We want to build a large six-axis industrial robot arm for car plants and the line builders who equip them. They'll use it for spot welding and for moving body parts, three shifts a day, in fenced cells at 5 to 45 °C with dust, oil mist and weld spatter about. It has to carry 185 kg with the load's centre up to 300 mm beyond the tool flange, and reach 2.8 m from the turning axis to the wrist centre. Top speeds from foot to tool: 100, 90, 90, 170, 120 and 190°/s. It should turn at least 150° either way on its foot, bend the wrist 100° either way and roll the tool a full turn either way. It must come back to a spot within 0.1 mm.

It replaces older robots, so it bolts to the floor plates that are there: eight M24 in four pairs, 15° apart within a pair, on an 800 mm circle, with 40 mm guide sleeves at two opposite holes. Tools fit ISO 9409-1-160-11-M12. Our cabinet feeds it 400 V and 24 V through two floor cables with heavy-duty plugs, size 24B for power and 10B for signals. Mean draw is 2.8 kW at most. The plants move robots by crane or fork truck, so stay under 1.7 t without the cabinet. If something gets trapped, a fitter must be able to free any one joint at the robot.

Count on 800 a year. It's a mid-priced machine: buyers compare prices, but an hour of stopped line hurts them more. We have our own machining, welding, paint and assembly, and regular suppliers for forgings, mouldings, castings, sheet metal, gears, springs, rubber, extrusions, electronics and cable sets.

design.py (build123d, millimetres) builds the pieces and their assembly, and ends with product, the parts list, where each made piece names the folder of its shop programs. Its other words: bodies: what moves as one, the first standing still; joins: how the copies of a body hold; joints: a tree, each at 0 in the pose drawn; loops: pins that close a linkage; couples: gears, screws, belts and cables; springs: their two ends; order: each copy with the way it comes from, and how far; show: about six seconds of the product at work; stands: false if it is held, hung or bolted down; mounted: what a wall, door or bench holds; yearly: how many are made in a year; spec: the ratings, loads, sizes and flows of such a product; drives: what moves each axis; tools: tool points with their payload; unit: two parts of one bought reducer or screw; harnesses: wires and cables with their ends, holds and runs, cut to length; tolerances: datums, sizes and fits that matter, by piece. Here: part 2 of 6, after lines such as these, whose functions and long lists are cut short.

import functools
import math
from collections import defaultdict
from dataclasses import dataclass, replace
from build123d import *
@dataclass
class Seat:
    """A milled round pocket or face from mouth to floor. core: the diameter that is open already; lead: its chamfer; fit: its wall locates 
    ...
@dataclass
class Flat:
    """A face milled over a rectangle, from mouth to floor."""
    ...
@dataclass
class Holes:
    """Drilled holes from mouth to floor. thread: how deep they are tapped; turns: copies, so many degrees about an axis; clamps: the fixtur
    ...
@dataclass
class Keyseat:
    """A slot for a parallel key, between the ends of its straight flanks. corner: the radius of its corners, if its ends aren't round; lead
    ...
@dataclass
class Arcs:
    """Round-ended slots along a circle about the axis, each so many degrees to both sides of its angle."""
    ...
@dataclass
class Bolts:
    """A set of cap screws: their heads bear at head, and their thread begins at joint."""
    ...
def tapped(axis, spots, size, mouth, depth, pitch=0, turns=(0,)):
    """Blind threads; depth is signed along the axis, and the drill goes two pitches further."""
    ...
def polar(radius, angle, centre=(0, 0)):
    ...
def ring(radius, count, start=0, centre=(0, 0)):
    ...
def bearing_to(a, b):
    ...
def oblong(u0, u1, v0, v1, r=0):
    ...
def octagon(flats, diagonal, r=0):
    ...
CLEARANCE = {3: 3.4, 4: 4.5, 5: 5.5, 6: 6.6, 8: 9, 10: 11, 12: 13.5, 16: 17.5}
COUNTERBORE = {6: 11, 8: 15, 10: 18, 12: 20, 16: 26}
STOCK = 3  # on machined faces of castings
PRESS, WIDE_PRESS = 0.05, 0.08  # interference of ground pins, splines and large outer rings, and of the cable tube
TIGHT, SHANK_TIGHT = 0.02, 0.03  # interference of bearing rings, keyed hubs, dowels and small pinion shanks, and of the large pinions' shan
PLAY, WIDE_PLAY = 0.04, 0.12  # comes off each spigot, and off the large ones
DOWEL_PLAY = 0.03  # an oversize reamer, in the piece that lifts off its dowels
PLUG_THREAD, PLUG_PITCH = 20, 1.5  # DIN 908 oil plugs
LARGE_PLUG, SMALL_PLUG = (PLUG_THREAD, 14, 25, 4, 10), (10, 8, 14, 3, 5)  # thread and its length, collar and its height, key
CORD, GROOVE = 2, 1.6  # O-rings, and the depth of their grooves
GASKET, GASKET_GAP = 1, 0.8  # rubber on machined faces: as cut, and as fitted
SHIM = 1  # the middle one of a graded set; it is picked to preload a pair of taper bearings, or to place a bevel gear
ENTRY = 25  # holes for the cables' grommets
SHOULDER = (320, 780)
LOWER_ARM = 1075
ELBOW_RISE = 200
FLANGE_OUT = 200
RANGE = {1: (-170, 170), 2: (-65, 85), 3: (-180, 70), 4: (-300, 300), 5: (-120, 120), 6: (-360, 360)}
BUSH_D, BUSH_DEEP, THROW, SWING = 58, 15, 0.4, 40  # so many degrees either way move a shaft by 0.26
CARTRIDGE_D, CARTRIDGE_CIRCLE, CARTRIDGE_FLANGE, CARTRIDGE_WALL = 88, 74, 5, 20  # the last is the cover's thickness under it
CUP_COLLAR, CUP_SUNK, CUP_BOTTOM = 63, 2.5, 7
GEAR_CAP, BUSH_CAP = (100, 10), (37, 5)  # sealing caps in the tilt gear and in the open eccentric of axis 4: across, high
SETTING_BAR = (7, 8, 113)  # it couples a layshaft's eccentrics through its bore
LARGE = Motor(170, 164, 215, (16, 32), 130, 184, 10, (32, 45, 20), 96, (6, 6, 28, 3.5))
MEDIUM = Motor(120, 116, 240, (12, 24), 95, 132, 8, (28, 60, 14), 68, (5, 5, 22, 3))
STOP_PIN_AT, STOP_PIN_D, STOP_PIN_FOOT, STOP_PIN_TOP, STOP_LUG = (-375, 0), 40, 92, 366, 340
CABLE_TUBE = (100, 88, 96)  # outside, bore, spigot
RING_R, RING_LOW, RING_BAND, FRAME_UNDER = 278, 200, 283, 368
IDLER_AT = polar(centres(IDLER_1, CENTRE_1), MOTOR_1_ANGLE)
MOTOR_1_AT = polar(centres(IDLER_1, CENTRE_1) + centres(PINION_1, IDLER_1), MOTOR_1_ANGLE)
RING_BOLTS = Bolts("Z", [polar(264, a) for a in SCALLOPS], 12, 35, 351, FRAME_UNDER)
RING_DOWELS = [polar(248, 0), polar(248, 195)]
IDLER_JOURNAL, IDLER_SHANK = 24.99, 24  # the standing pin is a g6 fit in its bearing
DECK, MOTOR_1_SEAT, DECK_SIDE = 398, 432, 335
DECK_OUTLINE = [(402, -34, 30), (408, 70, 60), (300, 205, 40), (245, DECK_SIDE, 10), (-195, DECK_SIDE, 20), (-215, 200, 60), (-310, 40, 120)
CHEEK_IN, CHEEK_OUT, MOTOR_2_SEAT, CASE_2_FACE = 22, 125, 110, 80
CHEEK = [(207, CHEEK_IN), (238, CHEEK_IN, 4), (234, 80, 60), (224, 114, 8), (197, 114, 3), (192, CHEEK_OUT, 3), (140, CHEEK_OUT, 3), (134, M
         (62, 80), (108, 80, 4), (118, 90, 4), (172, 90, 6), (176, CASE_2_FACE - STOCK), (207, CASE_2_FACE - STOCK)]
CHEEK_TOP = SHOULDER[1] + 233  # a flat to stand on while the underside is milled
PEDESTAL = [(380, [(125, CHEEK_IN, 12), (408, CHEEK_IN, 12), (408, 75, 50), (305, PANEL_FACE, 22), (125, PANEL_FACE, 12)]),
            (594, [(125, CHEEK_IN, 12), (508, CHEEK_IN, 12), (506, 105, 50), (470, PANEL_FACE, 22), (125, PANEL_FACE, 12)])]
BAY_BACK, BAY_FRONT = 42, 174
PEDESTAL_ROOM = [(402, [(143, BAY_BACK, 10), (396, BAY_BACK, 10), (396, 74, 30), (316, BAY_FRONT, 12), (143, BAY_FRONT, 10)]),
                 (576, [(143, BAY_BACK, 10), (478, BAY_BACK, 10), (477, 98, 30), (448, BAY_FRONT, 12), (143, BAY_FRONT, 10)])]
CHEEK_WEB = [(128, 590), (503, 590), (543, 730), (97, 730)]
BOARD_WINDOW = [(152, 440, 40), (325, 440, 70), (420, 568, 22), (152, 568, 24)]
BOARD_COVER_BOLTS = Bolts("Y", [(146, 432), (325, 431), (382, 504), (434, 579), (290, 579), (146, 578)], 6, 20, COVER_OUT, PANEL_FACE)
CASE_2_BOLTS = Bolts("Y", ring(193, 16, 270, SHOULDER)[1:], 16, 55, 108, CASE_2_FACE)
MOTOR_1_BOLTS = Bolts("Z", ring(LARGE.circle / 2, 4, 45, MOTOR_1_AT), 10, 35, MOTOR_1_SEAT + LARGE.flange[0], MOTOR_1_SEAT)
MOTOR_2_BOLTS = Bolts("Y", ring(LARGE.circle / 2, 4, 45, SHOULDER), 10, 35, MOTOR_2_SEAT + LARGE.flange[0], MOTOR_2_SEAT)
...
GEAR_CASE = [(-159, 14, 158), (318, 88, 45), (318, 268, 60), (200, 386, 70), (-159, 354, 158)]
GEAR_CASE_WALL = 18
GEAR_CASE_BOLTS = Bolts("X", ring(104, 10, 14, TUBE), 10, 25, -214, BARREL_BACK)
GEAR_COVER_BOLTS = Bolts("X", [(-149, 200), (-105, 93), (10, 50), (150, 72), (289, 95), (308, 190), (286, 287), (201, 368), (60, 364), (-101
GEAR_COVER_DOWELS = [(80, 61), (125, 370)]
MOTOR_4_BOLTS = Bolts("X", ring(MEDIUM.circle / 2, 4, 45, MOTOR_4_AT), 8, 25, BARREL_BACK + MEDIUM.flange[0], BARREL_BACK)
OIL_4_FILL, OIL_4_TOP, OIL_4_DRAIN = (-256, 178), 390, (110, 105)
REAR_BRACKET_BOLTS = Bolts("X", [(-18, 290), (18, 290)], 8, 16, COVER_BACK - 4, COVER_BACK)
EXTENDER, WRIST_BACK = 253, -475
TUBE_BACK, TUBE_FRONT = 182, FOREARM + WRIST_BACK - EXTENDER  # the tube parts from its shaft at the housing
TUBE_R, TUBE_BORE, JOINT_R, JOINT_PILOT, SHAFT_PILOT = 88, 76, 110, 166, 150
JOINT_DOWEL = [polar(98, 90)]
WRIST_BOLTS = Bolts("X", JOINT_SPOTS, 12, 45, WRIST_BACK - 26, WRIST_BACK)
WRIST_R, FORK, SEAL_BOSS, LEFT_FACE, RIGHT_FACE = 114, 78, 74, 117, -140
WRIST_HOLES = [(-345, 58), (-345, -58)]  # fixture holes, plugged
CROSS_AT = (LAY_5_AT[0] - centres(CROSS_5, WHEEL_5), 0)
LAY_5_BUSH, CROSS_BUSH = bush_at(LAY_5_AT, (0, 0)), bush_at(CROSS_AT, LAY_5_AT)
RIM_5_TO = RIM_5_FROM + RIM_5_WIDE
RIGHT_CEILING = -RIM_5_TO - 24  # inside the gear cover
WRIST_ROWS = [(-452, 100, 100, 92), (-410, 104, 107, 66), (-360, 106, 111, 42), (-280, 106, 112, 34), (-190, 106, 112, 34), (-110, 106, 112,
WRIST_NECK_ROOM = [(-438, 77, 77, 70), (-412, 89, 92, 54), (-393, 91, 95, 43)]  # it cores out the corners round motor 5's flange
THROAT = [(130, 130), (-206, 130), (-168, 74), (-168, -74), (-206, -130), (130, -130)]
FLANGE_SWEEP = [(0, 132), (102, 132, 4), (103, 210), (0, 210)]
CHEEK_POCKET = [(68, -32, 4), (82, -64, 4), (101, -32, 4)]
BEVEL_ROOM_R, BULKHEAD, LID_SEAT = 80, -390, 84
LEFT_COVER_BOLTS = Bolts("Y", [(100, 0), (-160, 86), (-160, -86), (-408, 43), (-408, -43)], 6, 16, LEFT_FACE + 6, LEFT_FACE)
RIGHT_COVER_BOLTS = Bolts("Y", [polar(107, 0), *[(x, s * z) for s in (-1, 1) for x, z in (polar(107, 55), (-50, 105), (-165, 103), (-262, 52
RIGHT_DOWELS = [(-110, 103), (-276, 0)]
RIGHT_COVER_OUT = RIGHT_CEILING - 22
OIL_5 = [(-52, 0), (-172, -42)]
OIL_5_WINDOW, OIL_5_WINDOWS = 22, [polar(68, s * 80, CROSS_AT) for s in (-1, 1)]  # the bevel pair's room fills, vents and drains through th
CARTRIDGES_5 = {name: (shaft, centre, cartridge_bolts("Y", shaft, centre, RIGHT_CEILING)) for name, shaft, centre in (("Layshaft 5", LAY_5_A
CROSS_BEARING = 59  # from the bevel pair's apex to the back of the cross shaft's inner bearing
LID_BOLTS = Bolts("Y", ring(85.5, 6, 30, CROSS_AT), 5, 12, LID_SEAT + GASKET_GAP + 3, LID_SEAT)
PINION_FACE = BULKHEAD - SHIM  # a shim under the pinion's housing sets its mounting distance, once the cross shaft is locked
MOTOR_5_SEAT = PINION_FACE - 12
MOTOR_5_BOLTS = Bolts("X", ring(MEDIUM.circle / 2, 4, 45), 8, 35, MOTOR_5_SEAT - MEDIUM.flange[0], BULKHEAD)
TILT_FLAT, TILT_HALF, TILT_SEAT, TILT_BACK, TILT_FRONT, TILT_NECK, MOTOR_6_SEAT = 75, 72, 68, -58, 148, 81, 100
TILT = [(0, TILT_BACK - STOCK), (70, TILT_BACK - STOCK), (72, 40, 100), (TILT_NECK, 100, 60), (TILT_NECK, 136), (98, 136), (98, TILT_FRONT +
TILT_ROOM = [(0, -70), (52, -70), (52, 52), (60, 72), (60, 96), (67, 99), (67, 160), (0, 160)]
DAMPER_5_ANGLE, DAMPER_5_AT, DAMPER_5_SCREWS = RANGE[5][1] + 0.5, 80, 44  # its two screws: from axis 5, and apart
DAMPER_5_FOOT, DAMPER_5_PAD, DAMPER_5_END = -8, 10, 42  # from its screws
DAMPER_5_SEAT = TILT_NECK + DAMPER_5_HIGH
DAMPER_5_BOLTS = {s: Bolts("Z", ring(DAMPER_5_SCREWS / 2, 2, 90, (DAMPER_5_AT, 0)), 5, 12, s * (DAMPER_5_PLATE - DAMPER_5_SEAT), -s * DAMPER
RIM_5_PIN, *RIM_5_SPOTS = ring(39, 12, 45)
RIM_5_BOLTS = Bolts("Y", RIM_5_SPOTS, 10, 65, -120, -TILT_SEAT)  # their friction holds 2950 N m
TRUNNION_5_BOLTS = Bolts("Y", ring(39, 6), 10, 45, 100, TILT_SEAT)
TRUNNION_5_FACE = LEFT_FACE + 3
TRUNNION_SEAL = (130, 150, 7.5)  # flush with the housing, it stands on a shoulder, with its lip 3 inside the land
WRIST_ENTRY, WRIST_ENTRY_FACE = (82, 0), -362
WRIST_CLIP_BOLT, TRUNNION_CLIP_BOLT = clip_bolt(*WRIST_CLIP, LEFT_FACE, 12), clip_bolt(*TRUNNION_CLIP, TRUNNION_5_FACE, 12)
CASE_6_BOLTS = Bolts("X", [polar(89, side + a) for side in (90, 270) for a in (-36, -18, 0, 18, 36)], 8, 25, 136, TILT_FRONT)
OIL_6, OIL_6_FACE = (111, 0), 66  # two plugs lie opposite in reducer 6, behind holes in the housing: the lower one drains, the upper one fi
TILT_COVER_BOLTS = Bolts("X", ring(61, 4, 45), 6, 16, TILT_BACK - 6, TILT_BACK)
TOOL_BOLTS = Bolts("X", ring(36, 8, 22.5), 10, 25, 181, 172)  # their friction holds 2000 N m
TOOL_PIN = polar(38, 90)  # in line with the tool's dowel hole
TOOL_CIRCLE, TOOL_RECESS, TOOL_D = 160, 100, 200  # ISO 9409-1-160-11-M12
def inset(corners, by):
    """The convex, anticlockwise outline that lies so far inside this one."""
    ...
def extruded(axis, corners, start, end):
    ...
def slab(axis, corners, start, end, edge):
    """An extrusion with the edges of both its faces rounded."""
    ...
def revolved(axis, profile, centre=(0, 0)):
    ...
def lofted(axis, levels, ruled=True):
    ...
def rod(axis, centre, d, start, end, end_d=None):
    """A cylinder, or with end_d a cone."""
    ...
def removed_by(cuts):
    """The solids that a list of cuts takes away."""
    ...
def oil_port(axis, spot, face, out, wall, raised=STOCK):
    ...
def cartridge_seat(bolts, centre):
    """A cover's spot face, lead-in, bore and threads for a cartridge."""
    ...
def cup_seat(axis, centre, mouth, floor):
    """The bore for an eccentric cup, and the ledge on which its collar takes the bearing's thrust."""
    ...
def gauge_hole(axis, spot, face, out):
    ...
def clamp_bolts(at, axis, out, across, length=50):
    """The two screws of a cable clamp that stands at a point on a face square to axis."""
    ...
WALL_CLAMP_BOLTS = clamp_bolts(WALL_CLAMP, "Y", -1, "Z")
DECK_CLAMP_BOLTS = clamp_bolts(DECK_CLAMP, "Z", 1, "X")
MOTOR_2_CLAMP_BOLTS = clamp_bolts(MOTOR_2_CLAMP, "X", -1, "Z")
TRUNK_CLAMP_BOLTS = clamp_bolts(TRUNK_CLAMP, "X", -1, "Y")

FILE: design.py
FRAME_CUTS = [
    Holes("Z", [(-184, 262), (-295, -140), (-270, -300), (-40, -350), (80, -308), (240, -225), (352, -80), (235, 250)], 9, DECK, FRAME_UNDER, clamps=True),  # fixture holes
    Holes("Y", WALL_HOLES, 9, CHEEK_IN, 44, clamps=True),
    *[Holes("Y", [(-270, 450)], 9, *faces, clamps=True) for faces in (EAR_FACES[0][::-1], EAR_FACES[1])],  # fixture holes
    Seat("Z", (0, 0), 622, FRAME_UNDER - STOCK, FRAME_UNDER, core=104),
    Seat("Z", (0, 0), 120, FRAME_UNDER, DECK + 0.5, core=114, lead=1, fit=True),
    Flat("Z", (352, -28), (396, 28), STOP_LUG - STOCK, STOP_LUG),
    *RING_BOLTS.tapped(),
    Holes("Z", RING_DOWELS, 12 + DOWEL_PLAY, FRAME_UNDER, FRAME_UNDER + 18, ream=True),
    Seat("Z", IDLER_AT, IDLER_SHANK, FRAME_UNDER, FRAME_UNDER + 31, lead=0.5, fit=True),
    Seat("Z", MOTOR_1_AT, 230, MOTOR_1_SEAT + STOCK, MOTOR_1_SEAT, core=60),
    Seat("Z", MOTOR_1_AT, LARGE.pilot, MOTOR_1_SEAT, MOTOR_1_SEAT - 9, core=60, lead=1, fit=True),
    *MOTOR_1_BOLTS.tapped(),
    Holes("Z", LIFT_AT[:1], 44, FORK_TOP + STOCK, FORK_TOP, flat=True),
    *[tapped("Z", [spot], 20, FORK_TOP, -28) for spot in LIFT_AT],
    gauge_hole("Z", (SHOULDER[0], 38), CHEEK_TOP, 1),
    *oil_port("Z", OIL_1_AT, DECK - STOCK, 1, 27),
    *DECK_CLAMP_BOLTS.tapped(),
    *TRUNK_CLAMP_BOLTS.tapped(),
    *MOTOR_2_CLAMP_BOLTS.tapped(),
    Holes("X", list(SIDE_ENTRIES.values()), ENTRY, MOTOR_2_CLAMP[0], 145),
    Holes("Y", [WALL_ENTRY], ENTRY, CHEEK_IN, 44),
    Seat("Y", SHOULDER, 420, CHEEK_IN, CASE_2_FACE - STOCK, core=414, lead=1, fit=True),
    Seat("Y", SHOULDER, 420, CASE_2_FACE - STOCK, CASE_2_FACE, core=340),
    Seat("Y", DAMPER_2_BOLT.spots[0], 54, DAMPER_2_FACE - STOCK, DAMPER_2_FACE),
    Seat("Y", DAMPER_2_BOLT.spots[0], DAMPER_SPIGOT, DAMPER_2_FACE, DAMPER_2_BOLT.joint, lead=0.5, fit=True),
    *DAMPER_2_BOLT.tapped(),
    *WALL_CLAMP_BOLTS.tapped(),
    Seat("Y", SHOULDER, 230, MOTOR_2_SEAT + STOCK, MOTOR_2_SEAT, core=124),
    Seat("Y", SHOULDER, LARGE.pilot, MOTOR_2_SEAT, MOTOR_2_SEAT - 9, core=124, lead=1, fit=True),
    *MOTOR_2_BOLTS.tapped(),
    *CASE_2_BOLTS.clear(sunk_from=CHEEK_OUT),
    *[cut for spot, face in OIL_2 for cut in oil_port("Y", spot, face, 1, face - 90, 4)],
    *BOARD_COVER_BOLTS.tapped(),
    tapped("Y", SMB_STANDOFFS, 3, BAY_BACK, -7),
    Seat("Y", PIVOT, TRUNNION_BUSH, EAR_FACES[0][1] + 8, EAR_FACES[0][0] - 1, core=48, lead=1, fit=True),
    Seat("Y", PIVOT, TRUNNION_BUSH, EAR_FACES[1][0] - 8, EAR_FACES[1][1] + 1, core=48, lead=1, fit=True),
    Holes("Y", BRIDGE_HOLES, 13.5, 43, -6),
    tapped("Y", FORK_HOLES, 24, FORK_FACE, -30),
    tapped("Y", [FORK_MIDDLE], 10, FORK_FACE, -16),
    tapped("Y", FORK_HOLES, 24, RIGHT_FORK_FACE, 30),
]


@functools.cache
def frame_casting():
    with BuildPart() as room:
        add(lofted("Z", PEDESTAL_ROOM))
        add([rod("Y", SHOULDER, 456, 0, 118), rod("Y", DAMPER_2_BOLT.spots[0], 66, 30, 78, 52)], mode=Mode.SUBTRACT)
    with BuildPart() as frame:
        add(lofted("Z", PEDESTAL))
        add(extruded("Y", CHEEK_WEB, CHEEK_IN, 100))
        add(lofted("X", [(x, oblong(*sizes, 6)) for x, *sizes in BRIDGE_ROWS]))
        add(rod("Y", SHOULDER, 424, 0, 112), mode=Mode.SUBTRACT)
        add(revolved("Y", CHEEK, SHOULDER))
        split(bisect_by=Plane.XY.offset(CHEEK_TOP), keep=Keep.BOTTOM)
        add(extruded("Y", [(235, 690), (275, 606, 12), (365, 606, 12), (405, 690)], MOTOR_2_SEAT + STOCK, 130), mode=Mode.SUBTRACT)
        with BuildPart():
            add(extruded("Z", DECK_OUTLINE, FRAME_UNDER + 2, DECK))
            fillet(edges().group_by(Axis.Z)[-1], 5)
        add([rod("Z", (0, 0), 2 * RING_R, FRAME_UNDER - STOCK, 380), rod("Z", MOTOR_1_AT, 116, FRAME_UNDER - STOCK, 380)])
        add([slab("Y", FORK_PAD, 272, FORK_FACE, 5), extruded("Y", FORK_APRON, 322, FORK_FACE)])
        add([slab("Y", oblong(*ends, 372, FORK_TOP, 7), -342, RIGHT_FORK_FACE, 5) for ends in RIGHT_FORK_PADS])
        add(extruded("Z", oblong(MOTOR_1_AT[0] - 86, MOTOR_1_AT[0] + 86, MOTOR_1_AT[1] - 86, MOTOR_1_AT[1] + 85, 32), 380, MOTOR_1_SEAT + STOCK))
        add(rod("Z", IDLER_AT, 60, 380, 412, 52))
        add(extruded("X", [(-28, 627, 6), (50, 627, 14), (50, 680), (28, 680), (28, 657), (-28, 657, 6)], TRUNK_CLAMP[0], TRUNK_CLAMP[0] + 16))
        add([slab("Y", ear, *faces, 6) for ear, faces in zip(EARS, EAR_FACES)])
        add(Pos(-215, -375, 0) * Rot(0, 0, 24) * extruded("Y", [(0, 390), (310, 390), (310, 402), (60, 450, 60), (0, 490)], -11, 11))  # two ribs lead the outer ear's load to the ring
        add(extruded("X", [(-370, 390), (-12, 390), (-12, 420), (-200, 455), (-370, 455)], -245, -227))
        add([rod("Y", PIVOT, 98, EAR_FACES[0][1], EAR_FACES[0][1] + 8, 90), rod("Y", PIVOT, 98, EAR_FACES[1][0], EAR_FACES[1][0] - 8, 90)])
        add(extruded("X", [(-30, 390), (30, 390), (30, 500), (18, 500)], 368, 392))
        add(extruded("Z", oblong(352, 396, -28, 28, 8), STOP_LUG - STOCK, 380))  # meets the stop pin
        add(rod("Y", DAMPER_2_BOLT.spots[0], 50, DAMPER_2_FACE - STOCK, 30))
        add(room.part, mode=Mode.SUBTRACT)
        add([rod("Y", CASE_2_BOLTS.spots[k], 30, CHEEK_OUT, 210) for k in (0, -1)], mode=Mode.SUBTRACT)
        add(extruded("Y", BOARD_WINDOW, 170, 210), mode=Mode.SUBTRACT)
        add([rod("Z", (0, 0), 114, 360, 400), rod("Z", MOTOR_1_AT, 60, 360, 440), rod("Y", PIVOT, 48, -410, 30)], mode=Mode.SUBTRACT)
    return frame.part


def make_frame():
    with BuildPart() as frame:
        add(frame_casting())
        add(removed_by(FRAME_CUTS), mode=Mode.SUBTRACT)
    return frame.part


# ---------------------------------------------------------------- balancer
DRUM_CUTS = [
    Holes("X", ring(70, 4), 9, DRUM_FRONT + 1, DRUM_FRONT - 16, clamps=True),  # fixture holes, which also let the drum breathe
    Holes("Y", [(115, 62), (300, -62)], 9, 150, 110, clamps=True),  # fixture holes
    Holes("Y", [(115, 62), (300, -62)], 9, -150, -110, clamps=True),  # fixture holes
    Seat("X", (0, 0), 340, DRUM_BACK - STOCK, DRUM_BACK, core=280),
    *DOME_BOLTS.tapped(),
    Seat("X", (0, 0), 70, DRUM_NOSE + STOCK, DRUM_NOSE, core=44),
    Seat("X", (0, 0), 50, DRUM_NOSE, ROD_GUIDE - 1, core=44, lead=1, fit=True),
    *[cut for s, bolt in TRUNNION_BOLTS.items() for cut in (Seat("Y", (0, 0), 96, s * (DRUM_BOSS + STOCK), s * DRUM_BOSS), Seat("Y", (0, 0), TRUNNION_D, s * DRUM_BOSS, bolt.joint, lead=0.5, fit=True), *bolt.tapped(through=20))],
]


@functools.cache
def balancer_drum_casting():
    with BuildPart() as drum:
        add(revolved("X", DRUM))
        add([rod("Y", (0, 0), 92, s * 145, s * (DRUM_BOSS + STOCK), 84) for s in (-1, 1)])
        add(extruded("Y", [(100, 148), (170, 148), (155, 192, 12), (115, 192, 12)], -10, 10))
        add(rod("Y", (135, 173), 20, -15, 15), mode=Mode.SUBTRACT)
    return drum.part


def make_balancer_drum():
    with BuildPart() as drum:
        add(balancer_drum_casting())
        add(removed_by(DRUM_CUTS), mode=Mode.SUBTRACT)
    return drum.part


DOME_CUTS = [Holes("X", ring(60, 4, 45), 6.6, -180, -166, clamps=True), Seat("X", (0, 0), 340, DRUM_BACK + STOCK, DRUM_BACK, core=280), *DOME_BOLTS.clear(sunk_from=DOME_NOTCH)]  # fixture holes


@functools.cache
def balancer_dome_casting():
    notch = lofted("X", [(x, [(146 - lean, -7 - lean, 6 + lean), (170, -12 - lean), (170, 12 + lean), (146 - lean, 7 + lean, 6 + lean)]) for x, lean in ((DOME_NOTCH, 0), (-160, 3))])
    with BuildPart() as room:
        add(revolved("X", DOME_ROOM))
        add([rod("X", spot, 28, -30, -170, 36) - rod("X", (0, 0), 281, -20, -180) for spot in DOME_BOLTS.spots], mode=Mode.SUBTRACT)
    with BuildPart() as dome:
        add(revolved("X", DOME))
        add([room.part, *(notch.rotate(Axis.X, bearing_to((0, 0), spot)) for spot in DOME_BOLTS.spots)], mode=Mode.SUBTRACT)
    return dome.part


def make_balancer_dome():
    with BuildPart() as dome:
        add(balancer_dome_casting())
        add(removed_by(DOME_CUTS), mode=Mode.SUBTRACT)
    return dome.part


# ---------------------------------------------------------------- lower arm
ARM_CUTS = [
    Holes("Y", [*ARM_PADS[:2]], 9, -36, -75, clamps=True),  # fixture holes
    Holes("Y", [*ARM_PADS[:2]], 9, -220, -185, clamps=True),  # fixture holes
    Holes("Y", [(812, -70), (828, 88)], 9, -183, -215, clamps=True),  # fixture holes
    Holes("Y", [(812, -70), (828, 88)], 9, -286, -260, clamps=True),  # fixture holes
    Seat("Y", (0, 0), HUB_SEAT_D, HUB_2_OUT - 14, HUB_2_OUT, core=296),
    Seat("Y", CRANK_AT, 104, HUB_2_OUT - STOCK, HUB_2_OUT),
    Seat("Y", CRANK_AT, CRANK_PIN_D, HUB_2_OUT, CRANK_BOLT.joint, lead=1, fit=True),
    *CRANK_BOLT.tapped(),
    Seat("Y", (0, 0), 290, HUB_2_FLOOR - STOCK, HUB_2_FLOOR, core=200),
    *CARRIER_2_BOLTS.clear(),
    *HUB_2_BOLTS.tapped(),
    Seat("Y", (0, 0), 310, -28, CARRIER_2_FACE, core=200, lead=1, fit=True),
    Holes("Y", [ARM_BOSS], 32, -26, -34, flat=True),
    tapped("Y", [ARM_BOSS], 16, -34, -24),
    tapped("Y", ARM_PADS[2:], 10, -38, -14),
    tapped("Y", [polar(266, ARM_LUGS[0])], 12, 17, -16),
    Seat("Y", ELBOW, HUB_SEAT_D, HUB_3_OUT - STOCK, HUB_3_OUT, core=296),
    Seat("Y", ELBOW, 260, HUB_3_FLOOR - STOCK, HUB_3_FLOOR, core=180),
    *CARRIER_3_BOLTS.clear(),
    *HUB_3_BOLTS.tapped(),
    Seat("Y", ELBOW, CARRIER_3_D, HUB_3_IN, CARRIER_3_FACE, core=170, lead=1, fit=True),
    *[cut for spot in DAMPER_3_BOLTS.spots for cut in (Seat("Y", spot, 60, DAMPER_3_FACE + STOCK, DAMPER_3_FACE), Seat("Y", spot, DAMPER_SPIGOT, DAMPER_3_FACE, DAMPER_3_BOLTS.joint, lead=0.5, fit=True))],
    *DAMPER_3_BOLTS.tapped(through=24),
    gauge_hole("X", (8, 0), 236, 1),
    gauge_hole("Z", (LOWER_ARM, -206), 186, 1),
]


def row_at(rows, x):
    """The sizes at x, on a smooth curve through the rows."""
    k = max(i for i, row in enumerate(rows[:-1]) if row[0] <= x)
    before, first, last, after = rows[max(k - 1, 0)], rows[k], rows[k + 1], rows[min(k + 2, len(rows) - 1)]
    step = last[0] - first[0]
    t = (x - first[0]) / step
    return [(1 - t) ** 2 * ((1 + 2 * t) * b + t * step * (c - a) / (last[0] - before[0])) + t * t * ((3 - 2 * t) * c + (t - 1) * step * (d - b) / (after[0] - first[0])) for a, b, c, d in zip(before, first, last, after)]


def arm_beam(wall=0, pad_wall=0):
    """Skin and core have their sections at the same places, so that the wall between them is even."""
    start, end, sections = ARM_ROWS[0][0], ARM_ROWS[-1][0], []
    for k in range(12):
        x, y0, y1, z0, z1 = row_at(ARM_ROWS, start + (end - start) * k / 11)
        slope = row_at(ARM_ROWS, x + 1)[2] - y1
        sections.append((x, oblong(y0 + wall, y1 - pad_wall * math.hypot(1, slope), z0 + wall, z1 - wall, ARM_EDGE - wall)))
    return lofted("X", sections, ruled=False)


@functools.cache
def lower_arm_casting():
    with BuildPart() as room:
        add(arm_beam(ARM_WALL, ARM_PAD_WALL) & extruded("Y", ARM_CORE, ARM_CORE_FACE, HUB_3_OUT))
        brow = lofted("X", [(x, oblong(y0 - 25, y1 - ARM_PAD_WALL, z0 + ARM_WALL, z1 - ARM_WALL, 8)) for x, y0, y1, z0, z1 in ARM_BROW], ruled=False)
        add(brow - rod("Y", ARM_SCOOP, ARM_SCOOP_D + 2 * ARM_PAD_WALL + 4, -160, -260))  # the core follows the brow
        add([rod("Y", (0, 0), 410, 0, -72), rod("Y", ELBOW, 300, -180, -224)], mode=Mode.SUBTRACT)
        add(rod("Y", DAMPER_3_BOLTS.spots[0], 70, -190, -230, 44), mode=Mode.SUBTRACT)
        add(rod("Y", (0, 0), HUB_SEAT_D, HUB_2_OUT + HUB_RIM, HUB_2_OUT - HUB_RIM, 480), mode=Mode.SUBTRACT)  # the rim runs on across the beam's mouth
    with BuildPart() as arm:
        add(arm_beam())
        add(lofted("X", [(x, oblong(*sizes, 16)) for x, *sizes in ARM_BROW], ruled=False) - [rod("Y", ARM_SCOOP, ARM_SCOOP_D + 8, -160, -220, ARM_SCOOP_D), extruded("Y", ARM_BROW_END, -160, -220)])
        add(rod("Y", (0, 0), 416, 0, -40), mode=Mode.SUBTRACT)
        add(rod("Y", ELBOW, 280, -180, -205), mode=Mode.SUBTRACT)
        add([revolved("Y", HUB_2), revolved("Y", HUB_3, ELBOW)])
        add([slab("Y", [polar(225, a - 11), (*polar(286, a - 5), 12), (*polar(286, a + 5), 12), polar(225, a + 11)], 17, -24, 5) for a in ARM_LUGS])
        add(revolved("Y", [(0, -60), (40, -60, 12), (48, -100), (47, HUB_2_OUT - STOCK), (0, HUB_2_OUT - STOCK)], CRANK_AT))
        add(slab("Y", [polar(175, 94, ELBOW), (*polar(270, 105, ELBOW), 20), (*polar(270, 119, ELBOW), 20), polar(175, 130, ELBOW)], -189, -230, 4))
        add([rod("Y", spot, 54, DAMPER_3_FACE + STOCK, -204) for spot in DAMPER_3_BOLTS.spots])
        add(rod("Y", ARM_BOSS, 64, -48, -26, 52))
        add([rod("Y", spot, 40, -56, -38 + 2 * (spot[0] < 500), 28) for spot in ARM_PADS])
        add(extruded("Y", oblong(508, 520, -128, 70, 4), -56, -41))
        add(room.part, mode=Mode.SUBTRACT)
        add([revolved("Y", HUB_2_ROOM), revolved("Y", HUB_3_ROOM, ELBOW)], mode=Mode.SUBTRACT)
        add(rod("Y", CRANK_AT, 74, -70, HUB_2_OUT))
        add(rod("Y", CRANK_AT, CRANK_PIN_D - 2 * STOCK, CRANK_BOLT.joint - STOCK, -160), mode=Mode.SUBTRACT)
        with BuildSketch(Plane.XZ.offset(30)):
            with Locations(ARM_WINDOW):
                Ellipse(30, 52)
        extrude(amount=60, mode=Mode.SUBTRACT)
    return arm.part


def make_lower_arm():
    with BuildPart() as arm:
        add(lower_arm_casting())
        add(removed_by(ARM_CUTS), mode=Mode.SUBTRACT)
    return arm.part


# ---------------------------------------------------------------- arm housing, gear case and its cover
TOP_CLAMP_BOLTS = clamp_bolts(TOP_CLAMP, "Z", 1, "X")
HOUSING_CUTS = [
    Holes("Y", [(222, -25), (222, 25)], 9, -180, -139, clamps=True),  # fixture holes
    Holes("Y", [(-191, 62)], 9, -92, ELBOW_WALL, clamps=True),  # fixture holes
    Holes("X", GUSSET_HOLES, 9, 170, 140, clamps=True),  # fixture holes
    Holes("X", GUSSET_HOLES, 9, -170, -140, clamps=True),  # fixture holes
    Seat("Y", (0, 0), CASE_3_D, -183, FLANGE_3_SEAT - STOCK, core=CASE_3_D - 2 * STOCK, lead=1, fit=True),
    Seat("Y", (0, 0), CASE_3_D, FLANGE_3_SEAT - STOCK, FLANGE_3_SEAT, core=216),
    *CASE_3_BOLTS.tapped(),
    Seat("X", TUBE, 270, BARREL_FRONT + STOCK, BARREL_FRONT, core=220),
    Seat("X", TUBE, 230, BARREL_FRONT, 164, core=194, lead=1, fit=True),
    Seat("X", TUBE, 210, 164, 150, core=184),
    Seat("X", TUBE, 190 - PRESS, 150, 118, core=150, lead=1, fit=True, ground=True),
    Seat("X", TUBE, 160, 118, 104, core=150, lead=1, fit=True),
    Seat("X", TUBE, 270, BARREL_BACK - STOCK, BARREL_BACK, core=156),
    Seat("X", TUBE, 165 - PRESS, BARREL_BACK, -187, core=150, lead=1, fit=True, ground=True),
    *GEAR_CASE_BOLTS.tapped(),
    *ELBOW_BRACKET_BOLTS.tapped(),
    *TOP_CLAMP_BOLTS.tapped(),
    tapped("Z", [(20, 0), (-110, 0)], 12, ELBOW_RISE + 128, -18),
    tapped("Y", COLLAR_HOLES[:1], 8, 130, -12),
    tapped("Y", [RIB_HOLE], 8, 74, -12),
    Holes("Y", COLLAR_HOLES[1:], COUNTERBORE[8], 126, 118, flat=True),  # a flat for the drill to start on
    tapped("Y", COLLAR_HOLES[1:], 8, 118, -12),
    gauge_hole("X", (-168, 0), -190, -1),
    gauge_hole("Y", (150, ELBOW_RISE), -130, -1),
]

@functools.cache
def arm_housing_casting():
    with BuildPart() as housing:
        add([revolved("X", BARREL, TUBE), revolved("Y", ELBOW_HUB)])
        add(extruded("Y", ELBOW_WEB, ELBOW_WALL - 1, -92))
        add([slab("X", ELBOW_GUSSET, s * 146, s * 166, 5) for s in (-1, 1)])
        add(slab("Y", [(160, -63), (256, -52, 10), (256, 52, 10), (160, 63)], -140, -178, 5))  # meets the dampers
        add(extruded("Z", oblong(TOP_CLAMP[0] - 36, TOP_CLAMP[0] + 36, -20, 20, 8), 300, TOP_CLAMP[2]))
        add([rod("Z", (x, 0), 44, 300, ELBOW_RISE + 128, 34) for x in (20, -110)])
        add(slab("Y", [(50, 262), (50, 286, 10), (-130, 345, 30), (-202, 345, 8), (-202, 262)], 52, 74, 5))  # leads up to the gear case's hump
        add(extruded("Y", [(-26, -180, 6), (72, -165, 6), (72, -140, 6), (-26, -146, 6)], ELBOW_BRACKET_BOLTS.joint, -88))
        add(revolved("X", BARREL_ROOM, TUBE), mode=Mode.SUBTRACT)
        add(revolved("X", [(0, -150), (60, -150), (88, -120, 20), (88, 60, 20), (60, 100), (0, 100)], (3, ELBOW_RISE + 9)) - rod("Y", (0, 0), 246, -120, 150) - rod("Y", (0, 0), 348, -120, -55), mode=Mode.SUBTRACT)
        add([rod("Y", (0, 0), CASE_3_D - 2 * STOCK, FLANGE_3_SEAT - STOCK, -190), rod("Y", (0, 0), 220, -100, 150), *(rod("Y", spot, 36, -100, -50) for spot in OIL_3)], mode=Mode.SUBTRACT)
    return housing.part


def make_arm_housing():
    with BuildPart() as housing:
        add(arm_housing_casting())
        add(removed_by(HOUSING_CUTS), mode=Mode.SUBTRACT)
    return housing.part


CASE_SPAN = ((-165, 30), (325, 400))
CASE_CLAMP_BOLTS = clamp_bolts(CASE_CLAMP, "Z", -1, "Y")
GEAR_CASE_CUTS = [
    Flat("X", *CASE_SPAN, BARREL_BACK + STOCK, BARREL_BACK),
    Seat("X", MOTOR_4_AT, MEDIUM.pilot + 0.2, BARREL_BACK, BARREL_BACK - 1.2, core=89, lead=1),
    *MOTOR_4_BOLTS.tapped(),
    Flat("X", *CASE_SPAN, CASE_BACK - STOCK, CASE_BACK),
    Seat("X", TUBE, 165 + WIDE_PLAY, CASE_FLOOR, BARREL_BACK + 0.5, core=159, fit=True),
    Seat("X", MOTOR_4_AT, MEDIUM.pilot, CASE_FLOOR, BARREL_BACK + 0.5, core=89, fit=True),
    *cup_seat("X", LAY_4_BUSH, CASE_FLOOR, BARREL_BACK + 0.5),
    *GEAR_CASE_BOLTS.clear(sunk_from=CASE_FLOOR),
    *GEAR_COVER_BOLTS.tapped(),
    Holes("X", GEAR_COVER_DOWELS, 8 - TIGHT, CASE_BACK, CASE_BACK + 13, ream=True),
    *oil_port("Z", OIL_4_FILL, OIL_4_TOP, 1, 32, 2),
    *CASE_CLAMP_BOLTS.tapped(),
]


@functools.cache
def gear_case_casting():  # a piece of its own, so that the mill reaches the motor's seat
    with BuildPart() as case:
        add(lofted("X", [(BARREL_BACK + STOCK, inset(GEAR_CASE, 16)), (-212, inset(GEAR_CASE, 6)), (-228, inset(GEAR_CASE, 1)), (CASE_BACK - STOCK, GEAR_CASE)]))
        add(rod("Z", OIL_4_FILL, 56, 360, OIL_4_TOP + 2, 44))
        add(extruded("Z", oblong(CASE_CLAMP[0] - 16, CASE_CLAMP[0] + 16, CASE_CLAMP[1] - 31, CASE_CLAMP[1] + 31, 8), CASE_CLAMP[2], 54))
        add(extruded("X", inset(GEAR_CASE, GEAR_CASE_WALL), CASE_FLOOR, -300), mode=Mode.SUBTRACT)
        add([rod("X", spot, 15, CASE_FLOOR + 1, CASE_FLOOR - 3, 10) for spot in MOTOR_4_BOLTS.spots])
        add([rod("X", TUBE, 159, -200, -230), rod("X", MOTOR_4_AT, 89, -200, -230), rod("X", LAY_4_BUSH, CUP_COLLAR + 2, CASE_FLOOR, CASE_FLOOR - 4, CUP_COLLAR + 10)], mode=Mode.SUBTRACT)
    return case.part


def make_gear_case():
    with BuildPart() as case:
        add(gear_case_casting())
        add(removed_by(GEAR_CASE_CUTS), mode=Mode.SUBTRACT)
    return case.part


GEAR_COVER_CUTS = [
    Flat("X", *CASE_SPAN, CASE_BACK + STOCK, CASE_BACK),
    Seat("X", TUBE, 130, CASE_BACK, CASE_BACK - 14, core=114, lead=1, fit=True),
    *cartridge_seat(CARTRIDGE_4_BOLTS, LAY_4_BUSH),
    Seat("X", MOTOR_4_AT, NEEDLE_SEAT, CASE_BACK, NEEDLE_FLOOR, lead=0.5, fit=True),
    Holes("X", GEAR_COVER_DOWELS, 8 + DOWEL_PLAY, CASE_BACK, CASE_BACK - 12, ream=True),
    *GEAR_COVER_BOLTS.clear(sunk_from=COVER_BACK),
    *oil_port("X", OIL_4_DRAIN, COVER_BACK + 2, -1, 20, 2),
    *REAR_BRACKET_BOLTS.tapped(),
]


@functools.cache
def gear_cover_casting():
    with BuildPart() as cover:
        add(lofted("X", [(CASE_BACK + STOCK, GEAR_CASE), (-302, inset(GEAR_CASE, 1)), (COVER_BACK, inset(GEAR_CASE, 10))]))
        add(rod("X", TUBE, 114, -280, -320, 116), mode=Mode.SUBTRACT)
    return cover.part


def make_gear_cover():
    with BuildPart() as cover:
        add(gear_cover_casting())
        add(removed_by(GEAR_COVER_CUTS), mode=Mode.SUBTRACT)
    return cover.part


# ---------------------------------------------------------------- wrist
def left_outline(front, back, half):
    return [(front, -half, half - 1), (front, half, half - 1), (back + 70, half, 1.1 * half), (back, 0.5 * half, 0.4 * half), (back, -0.5 * half, 0.4 * half), (back + 70, -half, 1.1 * half)]


def right_outline(front, back, half):
    return [(front, -half, half - 1), (front, half, half - 1), (back, half, half - 1), (back, -half, half - 1)]


WRIST_CUTS = [
    Holes("Y", WRIST_HOLES, 9, -112, -85, clamps=True),
    Flat("Y", (-442, -120), (120, 120), LEFT_FACE + STOCK, LEFT_FACE),
    Seat("Y", (0, 0), TRUNNION_SEAL[1], LEFT_FACE, LEFT_FACE - TRUNNION_SEAL[2], core=132, lead=0.5, fit=True),
    Seat("Y", (0, 0), 140 - TIGHT, LEFT_FACE - TRUNNION_SEAL[2], 82, core=114, lead=0.5, fit=True, ground=True),
    Seat("Y", CROSS_AT, 184, LID_SEAT + STOCK, LID_SEAT, core=2 * BEVEL_ROOM_R),
    *LID_BOLTS.tapped(),
    *LEFT_COVER_BOLTS.tapped(),
    *WRIST_CLIP_BOLT.tapped(),
    Flat("Y", (-295, -120), (120, 120), RIGHT_FACE - STOCK, RIGHT_FACE),
    Seat("Y", (0, 0), 140 - TIGHT, -107, -82, core=114, lead=1, fit=True, ground=True),
    *[Seat("Y", (0, 0), 120, s * 82, s * (SEAL_BOSS - 0.5), core=114, lead=0.5, fit=True) for s in (-1, 1)],
    *cup_seat("Y", LAY_5_BUSH, -107, BUSH_DEEP + CUP_BOTTOM - 106.5),
    Seat("Y", CROSS_BUSH, BUSH_D, -107, SHIM - CROSS_BEARING, core=40, lead=0.5, fit=True),
    *RIGHT_COVER_BOLTS.tapped(),
    Holes("Y", RIGHT_DOWELS, 8 - TIGHT, RIGHT_FACE, RIGHT_FACE + 13, ream=True),
    Seat("X", (0, 0), 230, WRIST_BACK - STOCK, WRIST_BACK, core=156),
    Seat("X", (0, 0), JOINT_PILOT, WRIST_BACK, WRIST_BACK + 6, core=160, lead=1, fit=True),
    Seat("X", (0, 0), 156, BULKHEAD - STOCK, BULKHEAD, core=62),
    Seat("X", (0, 0), 68, BULKHEAD, BULKHEAD + 26, core=62, lead=1, fit=True),
    *MOTOR_5_BOLTS.tapped(),
    *WRIST_BOLTS.tapped(),
    Holes("X", JOINT_DOWEL, 8 - TIGHT, WRIST_BACK, WRIST_BACK + 13, ream=True),
    gauge_hole("Z", (0, -95), WRIST_R, 1),
    *[replace(cut, turns=(s * DAMPER_5_ANGLE,), about=Axis.Y) for s, bolts in DAMPER_5_BOLTS.items() for cut in bolts.tapped()],
]


@functools.cache
def wrist_housing_casting():
    with BuildPart() as throat:
        add(extruded("Y", THROAT, -FORK, FORK))
        add(rod("Y", CROSS_AT, 182, -90, 90), mode=Mode.SUBTRACT)
        seat = [polar(DAMPER_5_AT + along, DAMPER_5_ANGLE, polar(DAMPER_5_SEAT, DAMPER_5_ANGLE + 90)) for along in (DAMPER_5_FOOT - 3, DAMPER_5_END)]
        half = [*seat, (CROSS_AT[0], seat[1][1])]
        add(extruded("Y", half + [(x, -z) for x, z in half[::-1]], -FORK, FORK), mode=Mode.SUBTRACT)  # the dampers' rib, which the cheeks feed as it freezes
    with BuildPart() as room:
        add(extruded("X", oblong(-92, 92, -97, 97, 34), -372, -235))
        add(extruded("Y", oblong(WRIST_ENTRY_FACE, -235, -72, 72, 20), 62, LEFT_FACE + 10))
        add(extruded("X", oblong(68, 96, -24, 24, 12), -425, WRIST_ENTRY_FACE - 18))
        add([rod("Y", CROSS_AT, 184, -100, LID_SEAT + STOCK), rod("X", (0, 0), 92, -400, -280), rod("X", WRIST_ENTRY, 44, -376, WRIST_ENTRY_FACE)], mode=Mode.SUBTRACT)
    with BuildPart() as wrist:
        add(lofted("X", [(x, oblong(-w, w, -h, h, r)) for x, w, h, r in WRIST_ROWS], ruled=False))
        add(revolved("X", [(0, WRIST_BACK - STOCK), (JOINT_R, WRIST_BACK - STOCK), (JOINT_R, -446, 6), (96, -432), (0, -432)]))
        add(lofted("Y", [(60, left_outline(WRIST_R - 2, -430, 106)), (LEFT_FACE + STOCK, left_outline(WRIST_R, -438, 108))]))
        add(extruded("Y", right_outline(WRIST_R, -288, WRIST_R), -60, RIGHT_FACE - STOCK))
        add(throat.part, mode=Mode.SUBTRACT)
        add([rod("Y", (0, 0), 130, s * SEAL_BOSS, s * (FORK + 1), 134) for s in (-1, 1)])
        add(rod("Z", (-170, -100), 38, -104, -122, 32))
        add([revolved("X", FLANGE_SWEEP).rotate(Axis.Y, end * 1.01) for end in RANGE[5]], mode=Mode.SUBTRACT)
        add(room.part, mode=Mode.SUBTRACT)
        add([rod("Y", CROSS_AT, 2 * BEVEL_ROOM_R, -88, 100), rod("Y", CROSS_AT, 188, LID_SEAT + STOCK, LEFT_FACE + 10), rod("Y", (0, 0), 114, -100, 100), *(rod("Y", (0, 0), 132, s * 85, s * (LEFT_FACE + 10)) for s in (-1, 1))], mode=Mode.SUBTRACT)
        add(rod("Y", CROSS_AT, 90, -90, -53, 78))
        add([rod("Y", (0, 0), 200, -107, -150), extruded("Y", right_outline(60, -266, 92), -107, -150), rod("Y", CROSS_AT, 40, -50, -110)], mode=Mode.SUBTRACT)
        add([rod("Y", spot, OIL_5_WINDOW, -80, -110) for spot in OIL_5_WINDOWS], mode=Mode.SUBTRACT)
        add(lofted("X", [(x, oblong(-w, w, -h, h, r)) for x, w, h, r in WRIST_NECK_ROOM]), mode=Mode.SUBTRACT)
        add([rod("X", (0, 0), 160, -480, BULKHEAD - STOCK), rod("X", (0, 0), 62, -400, -280), rod("X", WRIST_ENTRY, ENTRY, -385, WRIST_ENTRY_FACE + 1)], mode=Mode.SUBTRACT)
        add(lofted("Y", [(1 - FORK, CHEEK_POCKET), (-FORK - 8, inset(CHEEK_POCKET, 2))]), mode=Mode.SUBTRACT)
    return wrist.part


def make_wrist_housing():
    with BuildPart() as wrist:
        add(wrist_housing_casting())
        add(removed_by(WRIST_CUTS), mode=Mode.SUBTRACT)
    return wrist.part


CABLE_COVER_FACE = LEFT_FACE + GASKET_GAP
CABLE_COVER = [(CABLE_COVER_FACE - STOCK, WRIST_R, -438, 108), (126, 113, -437, 107), (138, 98, -428, 97), (148, 72, -412, 80), (154, 42, -394, 60)]  # y, front, back, half height
CABLE_COVER_ROOM = [(107, 108, -432, 102), (124, 106, -430, 100), (134, 92, -422, 91), (143, 67, -407, 75), (148, 40, -391, 58)]
CABLE_COVER_CUTS = [Flat("Y", (-442, -112), (118, 112), CABLE_COVER_FACE - STOCK, CABLE_COVER_FACE), *LEFT_COVER_BOLTS.clear(sunk_from=152)]


@functools.cache
def wrist_cable_cover_casting():
    with BuildPart() as room:
        add(lofted("Y", [(y, left_outline(*sizes)) for y, *sizes in CABLE_COVER_ROOM]))
        add([rod("Y", spot, 20, 105, 154, 24) for spot in LEFT_COVER_BOLTS.spots], mode=Mode.SUBTRACT)
    with BuildPart() as cover:
        add(lofted("Y", [(y, left_outline(*sizes)) for y, *sizes in CABLE_COVER[:2]]))
        add(lofted("Y", [(y, left_outline(*sizes)) for y, *sizes in CABLE_COVER[1:]], ruled=False))
        add(room.part, mode=Mode.SUBTRACT)
    return cover.part


def make_wrist_cable_cover():
    with BuildPart() as cover:
        add(wrist_cable_cover_casting())
        add(removed_by(CABLE_COVER_CUTS), mode=Mode.SUBTRACT)
    return cover.part


WRIST_GEAR_COVER = [(RIGHT_FACE + STOCK, WRIST_R, -288, WRIST_R), (-165, 113, -287, 113), (-184, 50, -278, 98), (RIGHT_COVER_OUT, -20, -262, 66)]  # y, front, back, half height
WRIST_GEAR_ROOM = [(-130, 100, -266, 94), (-RIM_5_TO - 3, 98, -265, 93), (RIGHT_CEILING, -20, -260, 89)]
WRIST_GEAR_COVER_CUTS = [
    Flat("Y", (-292, -118), (118, 118), RIGHT_FACE + STOCK, RIGHT_FACE),
    *[cut for _, centre, bolts in CARTRIDGES_5.values() for cut in cartridge_seat(bolts, centre)],
    Holes("Y", RIGHT_DOWELS, 8 + DOWEL_PLAY, RIGHT_FACE, RIGHT_FACE - 12, ream=True),
    *RIGHT_COVER_BOLTS.clear(sunk_from=RIGHT_COVER_OUT + 8),
    *[cut for spot in OIL_5 for cut in oil_port("Y", spot, RIGHT_COVER_OUT + 4, -1, 18, 4)],
]


@functools.cache
def wrist_gear_cover_casting():
    with BuildPart() as cover:
        add(lofted("Y", [(y, right_outline(*sizes)) for y, *sizes in WRIST_GEAR_COVER[:2]]))
        add(lofted("Y", [(y, right_outline(*sizes)) for y, *sizes in WRIST_GEAR_COVER[1:]], ruled=False))
        add(lofted("Y", [(y, right_outline(*sizes)) for y, *sizes in WRIST_GEAR_ROOM]), mode=Mode.SUBTRACT)
        add(rod("Y", (0, 0), 202, -130, -RIM_5_TO - 2, 200), mode=Mode.SUBTRACT)
    return cover.part


def make_wrist_gear_cover():
    with BuildPart() as cover:
        add(wrist_gear_cover_casting())
        add(removed_by(WRIST_GEAR_COVER_CUTS), mode=Mode.SUBTRACT)
    return cover.part


TILT_CUTS = [
    Seat("X", (0, 0), 206, TILT_FRONT + STOCK, TILT_FRONT, core=130),
    Seat("X", (0, 0), 140, TILT_FRONT, MOTOR_6_SEAT - 1, core=134, lead=1, fit=True),
    Holes("X", CASE_6_BOLTS.spots, CLEARANCE[8], TILT_FRONT, CASE_6_BOLTS.head - 1),
    Seat("X", (0, 0), 150, TILT_BACK - STOCK, TILT_BACK, core=100),
    *TILT_COVER_BOLTS.tapped(),
    *[cut for s in (-1, 1) for cut in (Seat("Y", (0, 0), 138, s * TILT_FLAT, s * TILT_HALF, core=54), Seat("Y", (0, 0), 100, s * TILT_HALF, s * TILT_SEAT, core=54, lead=0.5, fit=True, ground=True))],
    *RIM_5_BOLTS.tapped(),
    Holes("Y", [RIM_5_PIN], 12 - TIGHT, -TILT_SEAT, 18 - TILT_SEAT, ream=True),
    tapped("Y", TRUNNION_5_BOLTS.spots[::3], 10, TILT_SEAT, -20),  # these two run through the wall
    tapped("Y", TRUNNION_5_BOLTS.spots[1::3] + TRUNNION_5_BOLTS.spots[2::3], 10, TILT_SEAT, -16),
    *[Holes("Z", [OIL_6], SMALL_PLUG[2] + 2, s * 82, s * 68) for s in (-1, 1)],
    gauge_hole("Z", (88, 0), 79, 1),  # for axes 5 and 6
]


@functools.cache
def tilt_housing_casting():
    with BuildPart() as housing:
        add(revolved("X", TILT))
        add([extruded("Y", oblong(0, 136, -60, 60), s * TILT_FLAT, s * 90) for s in (-1, 1)], mode=Mode.SUBTRACT)
        add(rod("Y", (0, 0), 110, -TILT_FLAT, TILT_FLAT))
        add([revolved("X", TILT_ROOM), rod("Y", (0, 0), 54, -90, 90)], mode=Mode.SUBTRACT)
    return housing.part


def make_tilt_housing():
    with BuildPart() as housing:
        add(tilt_housing_casting())
        add(removed_by(TILT_CUTS), mode=Mode.SUBTRACT)
    return housing.part


TILT_COVER_FACE = TILT_BACK - GASKET_GAP
TILT_COVER = [(70, TILT_COVER_FACE + STOCK), (68, -86, 12), (0, -86), (0, -80), (51, -80, 6), (52, TILT_COVER_FACE + STOCK)]
TILT_COVER_CUTS = [Flat("X", (-72, -72), (72, 72), TILT_COVER_FACE + STOCK, TILT_COVER_FACE), *TILT_COVER_BOLTS.clear(sunk_from=-86)]


@functools.cache
def tilt_cover_casting():
    return revolved("X", TILT_COVER)


def make_tilt_cover():
    with BuildPart() as cover:
        add(tilt_cover_casting())
        add(removed_by(TILT_COVER_CUTS), mode=Mode.SUBTRACT)
    return cover.part


MOTOR_COVER_HIGH = 20
MOTOR_COVER_BOLTS = Bolts("Z", ring(72, 4, 45), 6, 20, 11, 0)
MOTOR_COVER_CUTS = [Flat("Z", (-88, -88), (88, 88), -STOCK, 0), *MOTOR_COVER_BOLTS.clear(sunk_from=MOTOR_COVER_HIGH)]


@functools.cache
def motor_cover_casting():
    rim = octagon(LARGE.flats, LARGE.diagonal, 30)
    with BuildPart() as cover:
        add(lofted("Z", [(-STOCK, rim), (MOTOR_COVER_HIGH - 4, inset(rim, 0.6)), (MOTOR_COVER_HIGH, inset(rim, 4))]))
        add(revolved("Z", [(0, -5), (65, -5), (63, MOTOR_COVER_HIGH - 8, 5), (0, MOTOR_COVER_HIGH - 8)]), mode=Mode.SUBTRACT)
    return cover.part


def make_motor_cover():
    with BuildPart() as cover:
        add(motor_cover_casting())
        add(removed_by(MOTOR_COVER_CUTS), mode=Mode.SUBTRACT)
    return cover.part


# ---------------------------------------------------------------- turned pieces
@dataclass
class Turned:
    """A round piece: its outside and its bore as (radius, level), both with the level rising."""
    axis: str
    outside: list
    bore: list = None

    def solid(self):
        return revolved(self.axis, self.outside + (self.bore or [(0, self.outside[0][1]), (0, self.outside[-1][1])])[::-1])


def stepped(steps, end, lead=0.5, bore=False):
    """The profile of diameters that each begin at a level, with every proud edge chamfered."""
    side, points = -1 if bore else 1, []
    for k, (d, start) in enumerate(steps):
        stop = steps[k + 1][1] if k + 1 < len(steps) else end
        first, last = (d > 0 and (not 0 <= n < len(steps) or side * (d - steps[n][0]) > 3 * lead) for n in (k - 1, k + 1))
        points += [(d / 2 - side * lead, start), (d / 2, start + lead)] if first else [(d / 2, start)]
        points += [(d / 2, stop - lead), (d / 2 - side * lead, stop)] if last else [(d / 2, stop)]
    return points


def bored(steps, end, lead=0.5):
    return stepped(steps, end, lead, bore=True)


def turned_piece(shape, cuts=()):
    with BuildPart() as piece:
        add(shape.solid())
        if cuts:
            add(removed_by(cuts), mode=Mode.SUBTRACT)
    return piece.part


STOP_PIN = Turned("Z", stepped([(STOP_PIN_D + PRESS, 0)], STOP_PIN_TOP - STOP_PIN_FOOT, 1))
TUBE_1 = Turned("Z", stepped([(CABLE_TUBE[2] + WIDE_PRESS, -30), (CABLE_TUBE[0], 0)], 238, 1), bored([(CABLE_TUBE[1], -30)], 238, 2))
IDLER_PIN = Turned("Z", stepped([(32, -4), (IDLER_JOURNAL, 0), (IDLER_SHANK + PRESS, 24)], 55))
TRUNNION = Turned("Z", stepped([(TRUNNION_D - 2 * PLAY, -TRUNNION_SUNK)], 39), bored([(0, -TRUNNION_SUNK), (34, TRUNNION_SEAT)], 39, 1))
TRUNNION_CUTS = [Holes("Z", [(0, 0)], CLEARANCE[16], TRUNNION_SEAT, -TRUNNION_SUNK - 1)]
CRANK_PIN = Turned("Z", stepped([(CRANK_PIN_D - TIGHT, BALANCER_Y - BALL_HALF - CRANK_BOLT.joint + 1), (46, 0)], 7))
CRANK_PIN_CUTS = [Holes("Z", [(0, 0)], CLEARANCE[12], 7, CRANK_PIN.outside[0][1] - 1)]
SPACER_LONG = HUB_2_OUT - BALANCER_Y - BALL_HALF
CRANK_SPACER = Turned("Z", stepped([(58, 0), (47, SPACER_LONG - 6)], SPACER_LONG), bored([(CRANK_PIN_D + 0.2, 0)], SPACER_LONG))
ROD_SHOULDER, ROD_ENDS = -505, (-548, ROD_THREAD - EYE_REACH)
ROD_RELIEFS = [(ROD_THREAD - 2.3, ROD_SHOULDER - 3, ROD_SHOULDER), (ROD_THREAD - 2.3, -EYE_REACH - 3, -EYE_REACH)]
PISTON_ROD = Turned("X", stepped([(ROD_THREAD, ROD_ENDS[0]), (ROD_D - 2 * PLAY, ROD_SHOULDER), (ROD_THREAD, ROD_RELIEFS[1][1])], ROD_ENDS[1], 1))
SPRING_SEATS = [(outside - 2 * wire - 1, k * SPRING_STEP - ROD_REACH) for k, (wire, outside, *_) in enumerate(SPRINGS.values())]
PISTON = Turned("X", stepped([(268, -ROD_REACH - PISTON_THICK), *SPRING_SEATS, (64, 20 - ROD_REACH)], ROD_SHOULDER, 1))
PISTON_CUTS = [tapped("X", [(0, 0)], ROD_THREAD, ROD_SHOULDER, ROD_ENDS[0] - ROD_SHOULDER - 3, ROD_PITCH)]
MOTOR_FLANGE = Turned("Y", stepped([(CASE_3_D - WIDE_PLAY, CASE_3_FACE), (216, FLANGE_3_SEAT)], MOTOR_3_SEAT, 1), bored([(LARGE.pilot, CASE_3_FACE)], MOTOR_3_SEAT, 1))
MOTOR_FLANGE_CUTS = [Holes("Y", CASE_3_BOLTS.spots, CLEARANCE[12], CASE_3_FACE, FLANGE_3_SEAT + 1), tapped("Y", OIL_3, PLUG_THREAD, FLANGE_3_SEAT, -19, PLUG_PITCH), *MOTOR_3_BOLTS.tapped()]
NUT_THREAD, NUT_FACE = 115, -245
SHAFT_TAPER = [(62, 60), (69, 95), (70 + TIGHT / 2, 96)]  # no shoulder where the forearm's moment is largest
HOLLOW_SHAFT = Turned("X", [*stepped([(110, -306), (NUT_THREAD, -266), (120 + TIGHT, -244), (124, -180)], 0, 1)[:-2], *SHAFT_TAPER,
                            *stepped([(140 + TIGHT, 0), (152, 150), (200, 164), (SHAFT_PILOT - WIDE_PLAY, TUBE_BACK)], TUBE_BACK + 5, 1)[2:]],
                      [(42, -306), (42, -200), (49, -170), (49, 150), (58, TUBE_BACK + 5)])
SHAFT_RELIEF = (NUT_THREAD - 3, -248, -244)
SHAFT_KEY, GEAR_KEY = (32, 18, 28, 11), (8, 7, 32, 4)  # DIN 6885, forms B and A: wide, high, long, depth in the shaft
SHAFT_KEY_AT, GEAR_KEY_AT, KEYSEAT_CORNER = -230.5, 39, 5.5
PINION_HOUSING = Turned("X", stepped([(152, MOTOR_5_SEAT), (68 - PLAY, PINION_FACE), (58, BULKHEAD + 24)], -307),
                        bored([(MEDIUM.pilot, MOTOR_5_SEAT), (41, MOTOR_5_SEAT + 7.5), (47, -322)], -307))  # its bearing floats, and the motor's shaft alone places the pinion
PINION_GROOVE = (68 - 2 * GROOVE, BULKHEAD + 8, BULKHEAD + 11)
PINION_HOUSING_CUTS = [Holes("X", MOTOR_5_BOLTS.spots, CLEARANCE[8], MOTOR_5_SEAT, BULKHEAD + 1)]
# The eccentrics have the back of their bearing on z = 0, and their throw toward +X
CARTRIDGE_SEAT, CARTRIDGE_RIM, CARTRIDGE_END = BUSH_DEEP - CARTRIDGE_WALL - SHIM, BUSH_DEEP - 1.5, -20
SLEEVE_END, SLEEVE_WINDOW = BUSH_DEEP - RIGHT_CEILING - CROSS_BEARING - CARTRIDGE_RIM - 0.5, 26
BUSH_BORE, BUSH_GROOVE, BUSH_RECESS, DOG_R = 45, (BUSH_D - 2 * GROOVE, -2, 1), -1, 26.2
ECCENTRIC_CARTRIDGE = Turned("Z", stepped([(36, CARTRIDGE_END), (CARTRIDGE_D, CARTRIDGE_SEAT - CARTRIDGE_FLANGE), (BUSH_D - PLAY, CARTRIDGE_SEAT)], CARTRIDGE_RIM),
                             bored([(0, CARTRIDGE_END), (39, BUSH_RECESS), (BUSH_BORE, 0)], CARTRIDGE_RIM))
CUP_STEPS, CUP_BORES = [(BUSH_D - PLAY, -4.5), (CUP_COLLAR, BUSH_DEEP - CUP_SUNK)], [(39, BUSH_RECESS), (BUSH_BORE, 0)]
ECCENTRIC_CUP = Turned("Z", stepped([(44, -CUP_BOTTOM), *CUP_STEPS], BUSH_DEEP), bored([(0, -CUP_BOTTOM), *CUP_BORES], BUSH_DEEP))
BUSH_END = -CUP_BOTTOM - BUSH_CAP[1] - 1
ECCENTRIC_BUSH = Turned("Z", stepped([(44, BUSH_END), *CUP_STEPS], BUSH_DEEP), bored([(BUSH_CAP[0], BUSH_END), (0, -CUP_BOTTOM), *CUP_BORES], BUSH_DEEP))
ECCENTRIC_SLEEVE = Turned("Z", stepped([(BUSH_D - PLAY, -SHIM / 2)], SLEEVE_END), [(BUSH_BORE / 2, -SHIM / 2), (BUSH_BORE / 2, SLEEVE_END)])


def eccentric_seat(mouth, floor):
    return Seat("Z", (THROW, 0), 47 - TIGHT, mouth, floor, core=BUSH_BORE, lead=0.5, fit=True)


def bar_slot(deep):
    return Keyseat("Z", [(THROW, s * SETTING_BAR[1] / 2) for s in (-1, 1)], SETTING_BAR[0] + 2 * PLAY, BUSH_RECESS, BUSH_RECESS - deep, lead=0.8)


CARTRIDGE_CUTS = [eccentric_seat(CARTRIDGE_RIM, 0), bar_slot(15), Holes("Z", [(0, DOG_R)], 3.1, CARTRIDGE_RIM, CARTRIDGE_RIM - 6.5),
                  Arcs("Z", CARTRIDGE_CIRCLE / 2, (0, 120, 240), SWING, CLEARANCE[6], CARTRIDGE_SEAT - CARTRIDGE_FLANGE, CARTRIDGE_SEAT + 0.5),
                  Holes("Z", ring(12, 2), 5, CARTRIDGE_END, CARTRIDGE_END + 6)]  # these take a pin spanner, and show the setting
CUP_CUTS = [eccentric_seat(BUSH_DEEP, 0), bar_slot(4)]
BUSH_CUTS = [*CUP_CUTS, Arcs("Z", 14, (0, 180), 60, 8, BUSH_RECESS, -CUP_BOTTOM - 0.5)]  # through these windows a slotted anvil backs the bearing's inner ring
SLEEVE_CUTS = [eccentric_seat(-SHIM / 2, 12), Arcs("Z", DOG_R, (90,), 75, 21, SLEEVE_END, SLEEVE_END - SLEEVE_WINDOW),  # the window lets gear wheel 5 in at every setting
               Holes("Z", [(0, -DOG_R)], 3 - TIGHT, SLEEVE_END, SLEEVE_END - 7.5, ream=True)]  # its dowel enters the cartridge
CABLE_TRUNNION = Turned("Y", stepped([(100 - PLAY, TILT_SEAT), (100 + TIGHT, TILT_HALF + 1), (TRUNNION_SEAL[0], 107 + SHIM)], TRUNNION_5_FACE), bored([(54, TILT_SEAT)], TRUNNION_5_FACE, 2))
CABLE_TRUNNION_CUTS = [*TRUNNION_5_BOLTS.clear(sunk_from=TRUNNION_5_FACE), *TRUNNION_CLIP_BOLT.tapped(through=12)]
TOOL_FLANGE = Turned("X", stepped([(180, TOOL_BOLTS.joint), (TOOL_D, 178)], FLANGE_OUT, 1), bored([(50, TOOL_BOLTS.joint), (40, 177), (90, TOOL_BOLTS.head), (TOOL_RECESS, 192)], FLANGE_OUT))
TOOL_FLANGE_CUTS = [*TOOL_BOLTS.clear(), tapped("X", ring(TOOL_CIRCLE / 2, 12, 90)[1:], 12, FLANGE_OUT, -18), Holes("X", [polar(TOOL_CIRCLE / 2, 90)], 12, FLANGE_OUT, FLANGE_OUT - 15, ream=True),
                    Holes("X", [TOOL_PIN], 8 - 1.5 * TIGHT, TOOL_BOLTS.head, TOOL_BOLTS.joint - 2, ream=True), gauge_hole("Z", (189, 0), TOOL_D / 2, 1)]
